**Product**
One bay of a raised access floor: a solid aluminium lift-out panel with the adjustable understructure that holds it above the slab. Bays repeat to fill a room.

**Who needs it, and why**
Builders of cleanrooms and computer rooms. Cables, pipes and supply air run under the floor. Staff must reach them quickly, and the floor must carry trolleys and racks.

**Goals and targets**
- Volume: 60,000 bays a year.
- Load: 4 kN on a 25 mm square, anywhere on the panel, with no permanent set and at most 2.5 mm deflection.
- Each support point: 20 kN straight down.
- With a panel out, a fitter may step on the understructure: 1 kN.
- Panel with its walking surface: at most 14 kg and 50 mm thick.
- A seated panel shifts at most 0.5 mm either way.
- One person lifts a panel out with a suction lifter, undoing nothing, with its neighbours in place.
- Clear passage between supports at slab level: at least 400 mm.
- Static drains from walking surface to earth through less than 10 megohm.

**Must fit**
- The 600 mm grid of EN 12825 floors; joints of at most 0.5 mm with panels centred.
- Finished floor 300 mm above the slab, adjustable at least 25 mm each way. The first room is set at 280 mm.
- Concrete slab; sites use floor adhesive or M10 anchors.
- The building's earth lead, with an M5 ring terminal.

**Environment**
Dry, indoor, moving air, constant foot and trolley traffic. Surfaces must not shed.

**Cost**
Factory cost of at most €95 a bay.

**Maker**
A general metal products firm with machining, welding, forging, casting, presswork, sheet folding, coating and assembly, and regular suppliers of extrusions, mouldings, rubber, composites, sheet plastics and standard hardware.

---

**What the floor has to survive**

1. **Loads.** I design for 4.45 kN on the panel and 22 kN on a support, about a tenth above the brief. Three places matter for the panel load: mid-panel, mid-edge and directly over one corner. The last puts the whole load on one side of a support.

**Who carries the panel**

2. **The panel stands on its corners only.** The alternative is to rest its edges on the ties between supports. A 22 x 25 x 2 mm aluminium tube has a section modulus of 1,180 mm³. Even 4 kN at the middle of its 500 mm span gives 4,000 x 500 / 4 / 1,180 = 424 MPa, against a yield of 214. The ties would need twice the section, and their whole length would have to be level. With corner feet, only four small faces need levelling. Lowest ribs and ties stay 13 mm apart.

3. **One pedestal at each grid crossing serves four panels.** With 125 mm bases, 475 mm stays clear at the slab.

**A stiff panel that one person can lift**

4. **A one-piece die casting in A380.** Milling it from plate starts with 599.8 x 599.8 x 43 mm, or 42 kg of aluminium. At about €3/kg that exceeds the cost aim for the whole bay. Extruded planks have ribs one way only, and a corner-supported panel bends both ways. A honeycomb sandwich needs a frame and hard inserts at the feet. At 60,000 a year a die pays. The press must be large: 0.36 m² at 50 MPa needs 18 MN of locking force.

5. **Ribs both ways under a 4.5 mm plate.** Rib pitch is 44 mm. Ribs are 2 to 4 mm thick at foot level and the edge wall is cast 5.5 mm; all thicken upward with draft. The last rib and the wall form a double edge beam, because a load at mid-edge has ribs on one side only. The casting is 43 mm high and the tile 2 mm.

**Dropping in without rattling**

6. **Feet between tapered lugs.** Each corner foot is 32 mm square and milled, 594 mm across the panel. Lugs on the pedestal's grid lines are 6 mm thick at the root and taper at 7 degrees, so they guide the feet in and leave 0.25 mm at the foot's lower edge. Screwed corners would hold more firmly, but the panel must come out with nothing undone.

7. **Panel 599.8 mm, +0/-0.1.** That leaves a joint of 0.2 to 0.3 mm. A 0.5 mm chamfer under the lip leads the panel past its neighbours.

8. **Ties that hold the pitch.** Four extruded 6063-T6 stringers straddle arms on the heads, with one M5 screw at each end. Their 5.2 mm holes let the pitch vary by only 0.2 mm either way. A 1 kN step at mid-span gives 1,000 x 500 / 4 / 1,180 = 106 MPa.

**Height and levelling**

9. **A tube for the fixed height, a screw for the rest.** A tall stud alone would be simpler, but a 48 x 2.5 mm tube has over 50 times the bending stiffness of an M16 thread. The tube is 100 mm long; a threaded cap on top takes the stud.

10. **M16, class 8.8.** A foot's centre lies 19 mm from both grid lines, so 26.9 mm off the axis. Bending plus compression at the thread root is 4,450 x 26.9 / 244 + 4,450 / 144 = about 520 MPa, against 640. An M12 would see over 1,200 MPa.

11. **Two jammed nuts turn the stud.** They carry the head and take a 24 mm spanner; each turn moves the floor 2 mm. A third nut locks the stud on the cap, and an M6 set screw clamps the head. Travel is 267 to 335 mm: the nuts meet the cap at the bottom, and the bolt's head meets it at the top. All 16 mm of cap thread stays engaged.

12. **A die-cast head.** Table, lugs, arms and socket come out of one die, where a welded steel head would be many pieces to jig. The nut bears on about 213 mm² of the socket's end: 22,000 / 213 = 103 MPa, against 160.

**A path for static**

13. **Conductive from shoe to earth.** A conductive PVC tile is glued over the panel with conductive adhesive. A 2 mm carbon-filled PVC pad on each head passes charge on and stops the feet rattling on the table. The stringers stay bare, and toothed washers bond them to the heads. One head takes the M5 earth screw.

**Making it**

- Panel: die cast with draft on every rib and ejector bosses across the field. The top is skimmed with the casting unstrained; feet and edges are milled from that face, so all panels have one height.
- Head: die cast, drilled, tapped, reamed and tumbled. The die parts under the skirt.
- Tile and pad: cut on steel-rule dies. The tile is cut oversize, then milled flush and bevelled.
- Stringer: sawn from extrusion; ends opened underneath and drilled in one set-up.
- Base: blanked from DC01 strip, embossed and pierced.
- Tube: sawn from S235 stock tube.
- Cap: cold formed in C10C, pierced and tapped.
- Stand: base, tube and cap welded in a jig, then powder coated with the cap's thread and nut seat masked.
- Bought: M16 x 160 bolts, nuts, M6 x 8 set screws, M5 screws with captive toothed washers.

**Assembly**

1. Weld and coat the stands.
2. Pass the bolt up through the base, screw it through the cap and fit the lock nut.
3. Set the upper two nuts 46 mm below the stud's end by gauge; jam them on thread locker.
4. Fit the head, pad and set screw.
5. Set out four pedestals on fresh floor adhesive and level them.
6. Lay on the stringers, gauge the pedestals to pitch and drive eight screws before the adhesive sets.
7. Tighten lock nuts and set screws; connect the earth lead.
8. Glue the tile to the panel in the factory, then lower the panel between the lugs.

**Check against the brief**

- 4 kN on the panel: to be tested. At 4.45 kN I estimate 1.6 mm and 113 MPa at mid-edge, against 160 MPa yield. The stud's 520 MPa assumes load at the foot's middle. Sag may move it inward, and yield is reached at a lever of about 33 mm; the pad's rounded corner under the foot, at 46 mm, would give about 870 MPa. The feet must be relieved there or the stud thickened, and the corner case needs its own test.
- 20 kN on a support: to be tested. At 22 kN I calculate 103 MPa at the nut seat, 22,000 / 144 = 153 at the stud's thread root and 62 in the tube; the head's ribbed table needs the test.
- 1 kN step on the understructure: met. A stringer sees 106 MPa against 214; a step on an arm's tip gives the stud 1,000 x 59 / 244 = 242 MPa in bending, against 640.
- Panel mass: estimated at 12.3 kg; to be weighed.
- Thickness: met, 45 mm.
- Shift: 0.25 mm either way, 0.35 with the stringer holes' play. Met on drawing sizes; variation in the cast lugs is to be measured.
- Lift-out: met; nothing is undone. Neighbours that creep 0.25 mm into the opening narrow it to 599.7 mm, so the lip's chamfer must push them back when the panel returns.
- Passage: met, 475 mm.
- Joint: met on the exact grid, 0.2 to 0.3 mm. The stringer holes' play can widen it to 0.5, with no margin left for drilling errors, or close it, so pedestals must be gauged to pitch as the screws are driven, and installed joints are to be measured.
- Height: met. From 300 mm it goes 33 down and 35 up; thread run-out may take up to 6 off the top.
- Static: to be tested.
- Slab: 11 mm holes take the M10 anchors. The load figures assume a base glued flat to the slab; anchors alone are to be tested.
- Earth lead: met, with an M5 earth screw.
- Fault current: not safe yet. The lift-out panel has no metal bond: its pads drain static, not fault current. A damaged cable could leave it live, so before release each panel needs a metal contact to an earthed head that parts freely at lift-out, tested for shedding and, through to the earth lead, at fault current. The model still lacks this contact.
- Shedding: open. The hardware's zinc plating can grow whiskers that moving air carries into computers, so it needs another finish; tile, pads and bare aluminium need a particle test.
- Traffic: not shown. Wheels bend the stud at every pass; fatigue at its thread has to be calculated from trolley wheel loads, still to be asked of the buyer.
- Volume: not shown. Press time for 60,000 panels a year has to be worked out.
- €95: not costed. Casting panel and head whole, stock tube and standard hardware serve it. Prices for a whole bay must be added up before release.

Trade-offs, the first still open:

- The anchor holes lie in raised beads, so anchors may only be drawn snug. This stays open: anchors set by torque need flat seats there.
- With stringers fitted, a single corner can only be trimmed a little.

design.py (build123d, millimetres) builds the pieces and their assembly, and ends with product, the parts list, where each made piece names the folder of its shop programs. Its other words: bodies: what moves as one, the first standing still; joins: how the copies of a body hold; joints: a tree, each at 0 in the pose drawn; after: joints that move first; holds_by: the pair that keeps a setting, or hand, or load; lifts_off: kept on by its weight, or free to be pulled out; stops: copies that meet at the end of a range; order: each copy with the way it comes from, and how far; show: about six seconds of the product at work; stands: false if it is held, hung or bolted down; mounted: what a wall, door or bench holds; comes_out: pulls right out; carries: the load of its use; yearly: how many are made in a year; spec: the ratings, loads, sizes and flows of such a product; tools: tool points with their payload.

FILE: design.py
"""One bay of a raised access floor: a die-cast aluminium panel on four levelling pedestals and four stringers."""
from itertools import product as pairs
from math import cos, radians, sin, tan

from build123d import *

GRID = 600  # EN 12825 floor module
FLOOR_HEIGHT = 280  # as this bay is set
RATED_HEIGHT = 300  # the pedestal is sold for this height, +/-25

# Tile and panel
PANEL = GRID - 0.2  # +0/-0.1, which leaves a joint to the next panel
TILE_T, TILE_BEVEL = 2, 0.5
PANEL_H = 43
PLATE_T = 4.5
LIP_T, LIP_R, LIP_CORNER_R, LIP_LEAD = 6, 0.8, 0.8, 0.5
FEET = 594
FOOT_H, FOOT_STOCK, CORNER_R = 4, 0.3, 5
BODY = FEET + 2 * FOOT_STOCK
RIB_PITCH, RIB_DRAFT, WALL_DRAFT = 44, 1.5, 0.8
# Thicknesses at the level of the feet, from the middle rib out to the edge wall
RIBS = (2.5, 2, 2, 2.5, 3.5, 3.5, 4, 5.5)
EDGE_RIB, WALL = 6, 7
LOW_BAYS, LOW_RIB_Z = ((1, 3), (3, 6)), 14  # between these ribs, the edge beam's cross ribs are lower
CELL_R, ROOT_R = 2.2, 1
EJECTOR_D, EJECTOR_IN = 6, 4.2
CROSSING_D = 8  # ejector bosses at every second crossing of the ribs

# Pad
PAD, PAD_R, PAD_T = 70, 8, 2
NOTCH_FROM, NOTCH_W = 16, 6.6
FOOT_FROM = (GRID - PAD) / 2  # each foot covers a quarter of a pad

# Head; its origin is the middle of the table's top
TABLE, TABLE_R, SKIRT_H = 73, 9, 17
TABLE_T, SKIRT_T = 4, 3
HEAD_DRAFT, LOW_DRAFT, POCKET_DRAFT = 1.5, 2, 3
HEAD_R, EDGE_R = 0.8, 0.6
LUG_FROM, LUG_TO, LUG_H, LUG_R = 17, 35, 8, 2
LUG_T, LUG_TAPER = 6, 7
ARM_TO, ARM_W, ARM_DROP, ARM_R = 59, 17.2, 9, 1
GUSSET_ANGLE = 33
GUSSET_T = 3.6
HEAD_H, SOCKET_D, SOCKET_DRAFT = 80, 25, 0.8
FIN_SPAN, FIN_T, FIN_R = 32, 6, 1.5
BORE_D, BORE_L = 16.05, 46  # reamed
CORE_D, CORE_DRAFT = 17, 1.6  # lightening hole under the pad
BOSS_TO, BOSS_W, BOSS_ANGLE = FIN_SPAN / 2, 12, 45  # one broad fin carries the set screw and the earth screw
SET_D, SET_L, SET_PITCH, SET_Z = 6, 8, 1, 23 - HEAD_H  # ISO metric M6
EARTH_L, EARTH_Z = 8, 9 - HEAD_H
SCREW_AT, SCREW_D, SCREW_L, SCREW_PITCH = 50, 5, 12, 0.8  # ISO metric M5
WASHER_D, WASHER_T, WASHER_TEETH = 10, 0.6, 8  # DIN 6797 A, under each screw's head

# Stringer
STRINGER_W, STRINGER_H, STRINGER_R, STRINGER_L = 22, 25, 0.5, 526
STRINGER_T = 2
RELIEF_L, RELIEF_H = 24, 3
SCREW_HOLE = 5.2  # a close fit, which holds the pedestals to the grid within the panels' joint

# Stand
BASE, BASE_R, BASE_T = 125, 6, 3
BORDER, BORDER_R = 110, 8
BEAD_W, BEAD_H, BEAD_SLOPE = 11, 2.5, 40
RING_D, FIELD_R, FORM_R = 71, 2.5, 2
SEAT_D = 50  # lies flat on the slab under the tube
PORT_D = 36  # the stud goes in from below, in a socket wrench
DIE, DIE_H = 165, 30  # the block that carries the relief
ANCHOR_PITCH, ANCHOR_D = 92, 11  # for M10 anchors
TUBE_D, TUBE_L = 48, 100
TUBE_T = 2.5
CAP_D, CAP_T, CAP_R = 60, 7, 2
SPIGOT_D, SPIGOT_L, SPIGOT_LEAD = 40, 9, 1  # clears the tube's seam; the welding jig centres the cap
STUD_D, PITCH = 16, 2  # ISO metric M16
STUD_L = 160  # a hexagon bolt, whose head in the tube is the upper stop
NUT_AF, NUT_H = 24, 10  # JIS B 1181 type 3

# Levels above the slab
CAP_Z = BASE_T + TUBE_L
PANEL_Z = FLOOR_HEIGHT - TILE_T - PANEL_H
TABLE_Z = PANEL_Z - PAD_T
SOCKET_Z = TABLE_Z - HEAD_H
STRINGER_Z = TABLE_Z - ARM_DROP + STRINGER_T
STUD_Z = SOCKET_Z + BORE_L - STUD_L
RAISE = CAP_Z - SPIGOT_L - STUD_Z  # free thread in the tube
LOWER = SOCKET_Z - 3 * NUT_H - CAP_Z - CAP_T  # free thread between the nuts

STANDING = (Align.CENTER, Align.CENTER, Align.MIN)


def lean(height, angle):
    return height * tan(radians(angle))


def flared(face, height, angle):
    """A level face, raised with sides that lean outward."""
    with BuildPart(mode=Mode.PRIVATE) as prism:
        extrude(face, height)
        draft(prism.faces() - prism.faces().filter_by(Plane.XY), Plane.XY.offset(face.center().Z), -angle)
    return prism.part


def level(shape, z):
    """The edges of a shape that lie flat at one height."""
    return shape.edges().filter_by(Plane.XY).filter_by_position(Axis.Z, z - 0.01, z + 0.01)


def make_tile():
    with BuildPart() as tile:
        with BuildSketch():
            RectangleRounded(PANEL, PANEL, LIP_CORNER_R)
        extrude(amount=TILE_T)
        chamfer(level(tile, TILE_T), TILE_BEVEL)
    return tile.part


def opening(first, last):
    """The width and middle of the gap between two ribs."""
    inner_faces = [k * RIB_PITCH - RIBS[k] / 2 for k in range(EDGE_RIB)] + [FOOT_FROM, BODY / 2 - RIBS[WALL]]
    start, end = inner_faces[first] + RIBS[first], inner_faces[last]
    return end - start, (start + end) / 2


def cells(bays):
    """Openings in one quarter of the panel, each between two pairs of ribs."""
    with BuildSketch(mode=Mode.PRIVATE) as sketch:
        for across, along in bays:
            (width, x), (length, y) = opening(*across), opening(*along)
            with Locations((x, y)):
                RectangleRounded(width, length, CELL_R)
    return sketch.sketch


def make_panel(machined=True):
    """Its origin is the middle of the plane of the feet."""
    depth, wall_h = PANEL_H - PLATE_T, PANEL_H - LIP_T
    beam = (EDGE_RIB, WALL)
    outer, inner = BODY / 2 - EJECTOR_IN, FOOT_FROM + EJECTOR_IN
    low = [(k * RIB_PITCH, (outer + inner) / 2) for a, b in LOW_BAYS for k in range(a + 1, b)]
    bosses = [(EJECTOR_D, 0, [(outer, inner), (inner, outer)]),  # in the feet
              (EJECTOR_D, LOW_RIB_Z - 1, low + [(y, x) for x, y in low]),  # on the low ribs of the edge beam
              (CROSSING_D, FOOT_H, [(i * RIB_PITCH, j * RIB_PITCH) for i, j in pairs(range(EDGE_RIB), repeat=2) if (i + j) % 2 == 0])]
    with BuildPart() as pockets:
        extrude(cells(pairs([(k, k + 1) for k in range(WALL)], repeat=2)), depth, taper=RIB_DRAFT)
        fillet(level(pockets, depth), ROOT_R)
    with BuildPart() as panel:
        with BuildSketch(Plane.XY.offset(PANEL_H)):
            RectangleRounded(PANEL, PANEL, LIP_CORNER_R)
        extrude(amount=-LIP_T)
        chamfer(level(panel, wall_h), LIP_LEAD)
        with BuildSketch(mode=Mode.PRIVATE) as wall:
            RectangleRounded(BODY, BODY, CORNER_R)
        add(flared(wall.face(), wall_h, WALL_DRAFT))
        fillet([e for e in level(panel, wall_h) if e.is_interior], LIP_R)
        with BuildSketch():  # only the corners reach down, as feet
            Rectangle(2 * FOOT_FROM, 2 * GRID)
            Rectangle(2 * GRID, 2 * FOOT_FROM)
        extrude(amount=FOOT_H, taper=RIB_DRAFT, mode=Mode.SUBTRACT)
        if machined:
            with BuildSketch():  # the band that the lugs locate
                Rectangle(GRID, GRID)
                RectangleRounded(FEET, FEET, CORNER_R - FOOT_STOCK, mode=Mode.SUBTRACT)
            extrude(amount=FOOT_H, mode=Mode.SUBTRACT)
        add(pockets, mode=Mode.SUBTRACT)
        extrude(cells([*pairs(LOW_BAYS, [beam]), *pairs([beam], LOW_BAYS)]), LOW_RIB_Z, taper=RIB_DRAFT, mode=Mode.SUBTRACT)
        for d, z, places in bosses:
            with Locations(*[(x, y, z) for x, y in places]):
                Cone(d / 2, d / 2 + lean(depth - z, WALL_DRAFT), depth - z + 1, align=STANDING)
        split(bisect_by=Plane.YZ)
        split(bisect_by=Plane.ZX)
        mirror(about=Plane.YZ)
        mirror(about=Plane.XZ)
    return panel.part


def make_pad():
    with BuildPart() as pad:
        with BuildSketch():
            RectangleRounded(PAD, PAD, PAD_R)
            with PolarLocations(PAD / 2, 4):
                SlotOverall(PAD - 2 * NOTCH_FROM, NOTCH_W, mode=Mode.SUBTRACT)
        extrude(amount=PAD_T)
    return pad.part


def make_gussets():
    """The two sloping ribs under one arm, from the socket to the arm's tip."""
    depth = lean(ARM_TO, GUSSET_ANGLE)
    skirt = (TABLE - SKIRT_T) / 2
    with BuildPart() as gussets:
        with BuildSketch(Plane.YZ):
            root, tip = GUSSET_T / 2 + lean(SKIRT_H, HEAD_DRAFT), GUSSET_T / 2 - lean(depth, HEAD_DRAFT)
            with GridLocations(ARM_W - GUSSET_T, 0, 2, 1):
                Polygon((-root, 0), (-tip, -SKIRT_H - depth), (tip, -SKIRT_H - depth), (root, 0), align=None)
        extrude(amount=ARM_TO)
        with BuildSketch(Plane.XZ):
            Polygon((0, -1), (0, -SKIRT_H - depth), (ARM_TO, -SKIRT_H), (skirt, -SKIRT_H), (skirt, -1), align=None)
        extrude(amount=ARM_W, both=True, mode=Mode.INTERSECT)
    return gussets.part


def on_boss(z, radius):
    """A place on the head whose z axis points out through the broad fin."""
    return Rot(0, 0, BOSS_ANGLE) * Pos(radius, 0, z) * Rot(0, 90, 0)


def make_head(machined=True):
    """A hollow table with four lugs and four arms, on a finned socket that stands on the adjusting nut."""
    parting, socket_end = Plane.XY.offset(-SKIRT_H), Plane.XY.offset(-HEAD_H)
    gussets = make_gussets()
    with BuildPart() as head:
        with BuildSketch(parting):
            RectangleRounded(TABLE, TABLE, TABLE_R)
        extrude(amount=SKIRT_H, taper=HEAD_DRAFT)
        fillet(level(head, 0), HEAD_R)
        for angle in (0, 90):  # arms
            with BuildSketch(parting):
                RectangleRounded(2 * ARM_TO, ARM_W, ARM_R, rotation=angle)
            extrude(amount=SKIRT_H - ARM_DROP, taper=LOW_DRAFT)
        fillet([e for e in head.edges() if e.center().Z > 1 - SKIRT_H and e.is_interior], EDGE_R)
        with BuildSketch(parting):  # hollow inside the skirt
            RectangleRounded(TABLE - 2 * SKIRT_T, TABLE - 2 * SKIRT_T, TABLE_R - SKIRT_T)
        extrude(amount=SKIRT_H - TABLE_T, taper=POCKET_DRAFT, mode=Mode.SUBTRACT)
        with PolarLocations(0, 4):
            add(gussets)
        with BuildSketch(socket_end, mode=Mode.PRIVATE) as socket:
            Circle(SOCKET_D / 2)
            for angle in (45, 135):  # fins
                Rectangle(FIN_SPAN, FIN_T, rotation=angle)
            Rectangle(BOSS_TO, BOSS_W, rotation=BOSS_ANGLE, align=(Align.MIN, Align.CENTER))
            fillet(socket.vertices(), FIN_R)
        add(flared(socket.sketch.face(), HEAD_H - 1, SOCKET_DRAFT))
        fillet(level(head, -TABLE_T), HEAD_R)
        with BuildSketch():  # lugs
            with PolarLocations((LUG_FROM + LUG_TO) / 2, 4):
                RectangleRounded(LUG_TO - LUG_FROM, LUG_T, LUG_R)
        extrude(amount=LUG_H, taper=LUG_TAPER)
        fillet(level(head, LUG_H), EDGE_R)
        with Locations(socket_end.offset(BORE_L)):
            Cone(CORE_D / 2, CORE_D / 2 + lean(HEAD_H - BORE_L, CORE_DRAFT), HEAD_H - BORE_L, align=STANDING, mode=Mode.SUBTRACT)
        if machined:
            with BuildSketch(socket_end):
                Circle(BORE_D / 2)
            extrude(amount=BORE_L, mode=Mode.SUBTRACT)
            with Locations((0, 0, -ARM_DROP)), PolarLocations(SCREW_AT, 4):
                Hole(SCREW_D / 2, SKIRT_H)
            for d, z in ((SET_D, SET_Z), (SCREW_D, EARTH_Z)):
                with Locations(on_boss(z, 0)):
                    Cylinder(d / 2, SOCKET_D, align=STANDING, mode=Mode.SUBTRACT)
    return head.part


def make_stringer():
    """It lies along x, with its origin in the middle of its top face."""
    with BuildPart() as stringer:
        with BuildSketch(Plane.YZ), Locations((0, -STRINGER_H / 2)):
            RectangleRounded(STRINGER_W, STRINGER_H, STRINGER_R)
            Rectangle(STRINGER_W - 2 * STRINGER_T, STRINGER_H - 2 * STRINGER_T, mode=Mode.SUBTRACT)
        extrude(amount=STRINGER_L / 2, both=True)
        with BuildSketch(Plane.XY.offset(-STRINGER_H)), GridLocations(STRINGER_L - RELIEF_L, 0, 2, 1):
            Rectangle(RELIEF_L, STRINGER_W)  # open underneath, to drop over an arm
        extrude(amount=RELIEF_H, mode=Mode.SUBTRACT)
        with GridLocations(GRID - 2 * SCREW_AT, 0, 2, 1):
            Hole(SCREW_HOLE / 2, STRINGER_T)
    return stringer.part


def base_relief(under=False):
    """A block whose top is the base's upper or lower face: a beaded border, diagonals and a ring round the tube."""
    z, inset = (0, lean(BASE_T, BEAD_SLOPE / 2)) if under else (BASE_T, 0)
    with BuildSketch(Plane.XY.offset(z), mode=Mode.PRIVATE) as fields:
        Rectangle(BORDER - 2 * (BEAD_W - inset), BORDER - 2 * (BEAD_W - inset))
        Circle(RING_D / 2 - inset, mode=Mode.SUBTRACT)
        for angle in (45, 135):
            Rectangle(2 * BASE, BEAD_W - 2 * inset, rotation=angle, mode=Mode.SUBTRACT)
        fillet(fields.vertices(), FIELD_R + inset)
        Circle(SEAT_D / 2 + inset)
    with BuildPart() as relief:
        with BuildSketch(Plane.XY.offset(z)):
            RectangleRounded(BORDER - 2 * inset, BORDER - 2 * inset, BORDER_R - inset)
        extrude(amount=BEAD_H, taper=90 - BEAD_SLOPE)
        for field in fields.sketch.faces():
            add(flared(field, BEAD_H, 90 - BEAD_SLOPE), mode=Mode.SUBTRACT)
        with BuildSketch(Plane.XY.offset(z)):
            Rectangle(DIE, DIE)
        extrude(amount=-DIE_H)
        fillet(level(relief, z + BEAD_H), FORM_R if under else FORM_R + BASE_T)
        fillet([e for e in level(relief, z) if e.length < DIE - 1], FORM_R + BASE_T if under else FORM_R)
    return relief.part


def make_base():
    upper, lower = base_relief(), base_relief(under=True)
    with BuildPart() as base:
        with BuildSketch():
            RectangleRounded(BASE, BASE, BASE_R)
        extrude(amount=BASE_T + 2 * BEAD_H)
        add(upper, mode=Mode.INTERSECT)
        add(lower, mode=Mode.SUBTRACT)
        with GridLocations(ANCHOR_PITCH, ANCHOR_PITCH, 2, 2):
            Hole(ANCHOR_D / 2)
        Hole(PORT_D / 2)
    return base.part


def make_tube():
    with BuildPart() as tube:
        with BuildSketch():
            Circle(TUBE_D / 2)
            Circle(TUBE_D / 2 - TUBE_T, mode=Mode.SUBTRACT)
        extrude(amount=TUBE_L)
    return tube.part


def make_cap():
    """Its origin is on the face that sits on the tube."""
    with BuildPart() as cap:
        with BuildSketch():
            Circle(CAP_D / 2)
        extrude(amount=CAP_T)
        fillet(level(cap, CAP_T), CAP_R)
        with BuildSketch():
            Circle(SPIGOT_D / 2)
        extrude(amount=-SPIGOT_L)
        chamfer(level(cap, -SPIGOT_L), SPIGOT_LEAD)
        Hole(STUD_D / 2)
    return cap.part


def hexagon(bore):
    """The chamfered body of a nut, or of the stud's head."""
    corner = NUT_AF / 2 / cos(radians(30))
    bevel = lean(corner - NUT_AF / 2 + 1, 30)
    with BuildPart(mode=Mode.PRIVATE) as body:
        with BuildSketch(Plane.XZ):
            Polygon((bore / 2, 0), (NUT_AF / 2 - 0.5, 0), (corner + 0.5, bevel), (corner + 0.5, NUT_H - bevel), (NUT_AF / 2 - 0.5, NUT_H), (bore / 2, NUT_H), align=None)
        revolve(axis=Axis.Z)
        with BuildSketch():
            RegularPolygon(corner, 6, rotation=45)
        extrude(amount=NUT_H, mode=Mode.INTERSECT)
    return body.part


def make_nut():
    return hexagon(STUD_D)


def make_stud():
    """ISO 4017 hexagon bolt."""
    with BuildPart() as stud:
        add(hexagon(0))
        with BuildSketch():
            Circle(STUD_D / 2)
        extrude(amount=-STUD_L)
        chamfer(level(stud, -STUD_L), 0.6)
    return stud.part


def make_set_screw():
    """ISO 4026, with a flat point."""
    with BuildPart() as screw:
        with BuildSketch():
            Circle(SET_D / 2)
        extrude(amount=-SET_L)
        chamfer(level(screw, -SET_L), 0.6)
        with BuildSketch():
            RegularPolygon(SET_D / 4, 6, major_radius=False)
        extrude(amount=-3.1, mode=Mode.SUBTRACT)
    return screw.part


def make_screw(length):
    """ISO 7045 pan head with a cross recess, on a captive toothed washer; its origin is under the washer."""
    with BuildPart() as screw:
        with BuildSketch(Plane.XZ):
            with BuildLine():
                Polyline((0, 3.7), (0, -length), (1.9, -length), (SCREW_D / 2, 0.6 - length), (SCREW_D / 2, 0), (4.75, 0), (4.75, 1.7))
                RadiusArc((0, 3.7), (4.75, 1.7), 8)
            make_face()
        revolve(axis=Axis.Z)
        for angle in (0, 90):
            with BuildSketch(Plane.XZ.rotated((0, 0, angle))):
                Polygon((-2.6, 3.8), (-0.8, 1), (0.8, 1), (2.6, 3.8), align=None)
            extrude(amount=0.5, both=True, mode=Mode.SUBTRACT)
        with BuildSketch():
            Circle(WASHER_D / 2)
            with PolarLocations(WASHER_D / 2, WASHER_TEETH):
                Rectangle(2.4, 1.4, mode=Mode.SUBTRACT)
        extrude(amount=-WASHER_T)
    return Pos(0, 0, WASHER_T) * screw.part


CORNERS = [(-GRID / 2, -GRID / 2), (GRID / 2, -GRID / 2), (GRID / 2, GRID / 2), (-GRID / 2, GRID / 2)]
SIDES = [Rot(0, 0, 90 * k) * Pos(0, -GRID / 2, STRINGER_Z) for k in range(4)]

SEATS = [side * Pos(end * (GRID / 2 - SCREW_AT), 0, 0) for side in SIDES for end in (-1, 1)]
SET_PLACES = [Pos(x, y, TABLE_Z) * on_boss(SET_Z, STUD_D / 2 + SET_L) for x, y in CORNERS]
EARTH_PLACE = Pos(*CORNERS[2], TABLE_Z) * on_boss(EARTH_Z, BOSS_TO + lean(HEAD_H + EARTH_Z + WASHER_D / 2, SOCKET_DRAFT))

if __name__ == "__main__":
    base, tube, cap, stud, nut = make_base(), make_tube(), make_cap(), make_stud(), make_nut()
    head, set_screw, pad, stringer, screw = make_head(), make_set_screw(), make_pad(), make_stringer(), make_screw(SCREW_L)
    assembly = Compound(children=[
        *[Pos(x, y, 0) * base for x, y in CORNERS],  # Base
        *[Pos(x, y, BASE_T) * tube for x, y in CORNERS],  # Tube
        *[Pos(x, y, CAP_Z) * cap for x, y in CORNERS],  # Cap
        *[Pos(x, y, STUD_Z) * Rot(180, 0, 0) * stud for x, y in CORNERS],  # Stud
        *[Pos(x, y, CAP_Z + CAP_T) * nut for x, y in CORNERS],  # Lock nut
        *[Pos(x, y, SOCKET_Z - 2 * NUT_H) * nut for x, y in CORNERS],  # Jam nut
        *[Pos(x, y, SOCKET_Z - NUT_H) * nut for x, y in CORNERS],  # Adjusting nut
        *[Pos(x, y, TABLE_Z) * head for x, y in CORNERS],  # Head
        *[place * set_screw for place in SET_PLACES],  # Set screw
        EARTH_PLACE * make_screw(EARTH_L),  # Earth screw-1
        *[Pos(x, y, TABLE_Z) * pad for x, y in CORNERS],  # Pad
        *[side * stringer for side in SIDES],  # Stringer
        *[seat * screw for seat in SEATS],  # Screw
        Pos(0, 0, PANEL_Z) * make_panel(),  # Panel-1
        Pos(0, 0, PANEL_Z + PANEL_H) * make_tile(),  # Tile-1
    ])

FOUR, EIGHT = range(1, 5), range(1, 9)
UP, DOWN = [0, 0, 1], [0, 0, -1]
OUTWARD = [cos(radians(BOSS_ANGLE)), sin(radians(BOSS_ANGLE)), 0]
TURN = 360 / PITCH  # degrees for 1 mm
TO_RATED = (RATED_HEIGHT - FLOOR_HEIGHT) * TURN
PANEL_LOAD, PEDESTAL_LOAD = 4450, 22000  # newtons, medium duty
NUT = {"bought": f"hexagon nut M{STUD_D}, {NUT_H} high, JIS B 1181 type 3", "material": "steel", "finish": "yellow zinc",
       "threads": [{"male": False, "d": STUD_D, "pitch": PITCH, "from": [0, 0, 0], "to": [0, 0, NUT_H]}]}

# Two nuts, jammed together on each stud, carry the head and take the spanner; the third locks the stud against the cap.
# The set screw then clamps the head to the stud. Each pedestal is levelled by itself, over its whole range with the stringers off;
# with them on, the stud turns in the slackened head, to trim one corner or to move all four alike.
OPEN = {"lift": 150}
UNSCREWED = OPEN | {f"unscrew {k}": SCREW_L * 360 / SCREW_PITCH for k in EIGHT}
STRIPPED = UNSCREWED | {f"stringer {k}": 100 for k in FOUR}


def four(*names):
    return [f"{name}-{k}" for name in names for k in FOUR]


def bonding_screw(length):
    return {"bought": f"pan head screw M{SCREW_D} x {length}, ISO 7045, with captive toothed washer DIN 6797 A", "material": "steel", "finish": "zinc steel",
            "threads": [{"male": True, "d": SCREW_D, "pitch": SCREW_PITCH, "from": [0, 0, 0], "to": [0, 0, WASHER_T - length]}]}


def pedestal_joints(k):
    axis = {"at": [*CORNERS[k - 1], CAP_Z], "axis": UP}
    thread = {"type": "screw", "pitch": PITCH, "holds_by": [f"Lock nut-{k}", f"Cap-{k}"], **axis}
    freed = STRIPPED | {f"clamp {k}": 360}
    return [
        {"name": f"level {k}", "on": "stands", "moves": f"stud {k}", "range": [-LOWER * TURN, RAISE * TURN], **thread,
         "after": freed | {f"lock {k}": LOWER * TURN}},
        {"name": f"lock {k}", "on": f"stud {k}", "moves": f"lock nut {k}", "range": [-RAISE * TURN, LOWER * TURN], **thread,
         "after": freed | {f"level {k}": RAISE * TURN}},
        {"name": f"swivel {k}", "type": "hinge", "on": f"stud {k}", "moves": f"head {k}", "after": freed, "holds_by": [f"Set screw-{k}", f"Stud-{k}"], **axis},
        {"name": f"clamp {k}", "type": "screw", "on": f"head {k}", "moves": f"set screw {k}", "at": list(SET_PLACES[k - 1].position), "axis": OUTWARD,
         "pitch": SET_PITCH, "range": [0, SET_L * 360 / SET_PITCH], "comes_out": True},
    ]

def pedestal_steps(k):
    """Base, tube and cap are welded and coated first. The two upper nuts are set by a gauge and jammed on thread locker."""
    def put(*names, way=UP):
        return [{"put": [f"{name}-{k}"], "from": way, "travel": STUD_L + 10} for name in names]
    return [{"put": [f"Base-{k}"]}, *put("Tube", "Cap"), *put("Stud", way=DOWN), *put("Lock nut", "Jam nut", "Adjusting nut", "Head", "Pad"),
            *put("Set screw", way=OUTWARD)]


product = {
    "name": "Aluminium raised access floor bay",
    "yearly": 60000,

    "pieces": {
        "Tile": {"folder": "tile", "material": "PVC", "finish": "#e4e7d8 plastic"},  # conductive vinyl, 10 kilohm to 1 megohm
        "Panel": {"folder": "panel", "material": "aluminium A380", "finish": "aluminium"},
        "Pad": {"folder": "pad", "material": "PVC", "finish": "black plastic"},
        "Head": {"folder": "head", "material": "aluminium A380", "finish": "aluminium"},
        "Stringer": {"folder": "stringer", "material": "aluminium 6063-T6", "finish": "aluminium"},
        "Base": {"folder": "base", "material": "steel DC01", "finish": "black paint"},
        "Tube": {"folder": "tube", "material": "mild steel S235", "finish": "black paint"},
        "Cap": {"folder": "cap", "material": "cold-heading steel C10C", "finish": "black paint",
                "threads": [{"male": False, "d": STUD_D, "pitch": PITCH, "from": [0, 0, -SPIGOT_L], "to": [0, 0, CAP_T]}]},
        "Stud": {"bought": f"ISO4017 M{STUD_D}x{STUD_L} class 8.8", "finish": "yellow zinc"},
        "Lock nut": NUT, "Jam nut": NUT, "Adjusting nut": NUT,
        "Set screw": {"bought": f"ISO4026 M{SET_D}x{SET_L}"},
        "Screw": bonding_screw(SCREW_L),
        "Earth screw": bonding_screw(EARTH_L),  # takes the ring terminal of the building's earth lead
    },
    "bodies": {
        "stands": four("Base", "Tube", "Cap"),
        **{f"stud {k}": [f"Stud-{k}", f"Jam nut-{k}", f"Adjusting nut-{k}"] for k in FOUR},
        **{f"head {k}": [f"Head-{k}", f"Pad-{k}"] + ["Earth screw-1"] * (k == 3) for k in FOUR},
        **{f"{name.lower()} {k}": [f"{name}-{k}"] for name in ("Lock nut", "Set screw", "Stringer") for k in FOUR},
        **{f"screw {k}": [f"Screw-{k}"] for k in EIGHT},
        "panel": ["Panel-1", "Tile-1"],
    },
    "joins": [
        *[[f"Tube-{k}", f"{other}-{k}", "weld"] for k in FOUR for other in ("Base", "Cap")],  # MIG fillets; the beads are left off
        *[[f"Pad-{k}", f"Head-{k}", "glue"] for k in FOUR], ["Tile-1", "Panel-1", "glue"],  # conductive, elastic adhesive
    ],
    "joints": [
        *[joint for k in FOUR for joint in pedestal_joints(k)],
        *[{"name": f"unscrew {k}", "type": "screw", "on": f"head {k // 2 % 4 + 1}", "moves": f"screw {k}", "at": list(SEATS[k - 1].position), "axis": UP,
           "pitch": SCREW_PITCH, "range": [0, UNSCREWED[f"unscrew {k}"]], "after": OPEN, "comes_out": True} for k in EIGHT],
        *[{"name": f"stringer {k}", "type": "slide", "on": f"head {k}", "moves": f"stringer {k}", "at": list(SIDES[k - 1].position), "axis": UP,
           "range": [0, STRIPPED[f"stringer {k}"]], "after": UNSCREWED, "comes_out": True, "holds_by": "hand"} for k in FOUR],  # once its screws are out
        {"name": "lift", "type": "slide", "on": "head 1", "moves": "panel", "at": [0, 0, PANEL_Z], "axis": UP, "range": [0, OPEN["lift"]],
         "lifts_off": True, "comes_out": True},
    ],
    "stops": [
        {"joint": "lift", "at": 0, "between": ["Panel-1", "Pad-1"]},
        *[{"joint": f"{joint} {k}", "at": at, "between": [f"{a}-{k}", f"{b}-{k}"]} for k in FOUR for joint, at, a, b in (
            ("level", -LOWER * TURN, "Lock nut", "Cap"), ("level", RAISE * TURN, "Stud", "Cap"), ("lock", LOWER * TURN, "Lock nut", "Jam nut"),
            ("clamp", 0, "Set screw", "Stud"), ("stringer", 0, "Stringer", "Head"))],
    ],
    "order": [
        *[{"group": f"pedestal {k}", "steps": pedestal_steps(k)} for k in FOUR],
        *[{"put": [f"@pedestal {k}"], "from": UP, "travel": 100} for k in FOUR],
        {"put": four("Stringer"), "from": UP, "travel": 60},
        {"put": [f"Screw-{k}" for k in EIGHT], "from": UP, "travel": 30},
        {"put": ["Earth screw-1"], "from": OUTWARD, "travel": 30},
        {"group": "panel", "steps": [{"put": ["Panel-1"]}, {"put": ["Tile-1"], "from": UP, "travel": 20}]},
        {"put": ["@panel"], "from": UP, "travel": 60},
    ],
    "show": [
        {"move": OPEN, "seconds": 1.2},
        {"move": {f"{joint} {k}": 360 for joint in ("lock", "clamp") for k in FOUR}, "seconds": 0.4},
        {"move": {f"{joint} {k}": way * TO_RATED for joint, way in (("level", 1), ("swivel", -1)) for k in FOUR}, "seconds": 2},
        {"move": {f"{joint} {k}": to for joint, to in (("lock", -TO_RATED), ("clamp", 0)) for k in FOUR}, "seconds": 1.4},
        {"move": {"lift": 0}, "seconds": 1.3},
    ],
    # The bay can stand loose, but its ratings hold as installed, with each base glued flat to the slab
    "stands": False, "mounted": four("Base"),
    "carries": [{"on": ["Tile-1"], "newtons": PANEL_LOAD}],
    "spec": {
        "size": [GRID + BASE, GRID + BASE, FLOOR_HEIGHT], "grams": 19000,
        "mates": [["Base-1", f"holes {ANCHOR_PITCH}"], ["Head-1", f"M{SCREW_D}"]],
        "swap": {"pull": UP, "grip": "Tile-1", "tools": True},  # only the 12 kg panel comes out, on a suction lifter
        "loads": [{"on": "Panel-1", "newtons": PANEL_LOAD, "way": DOWN, "at": [0, y, PANEL_Z + PANEL_H]} for y in (0, 12.5 - GRID / 2)]
        + [{"on": "Head-1", "newtons": PEDESTAL_LOAD, "way": DOWN, "at": [*CORNERS[0], TABLE_Z]}],
    },
}
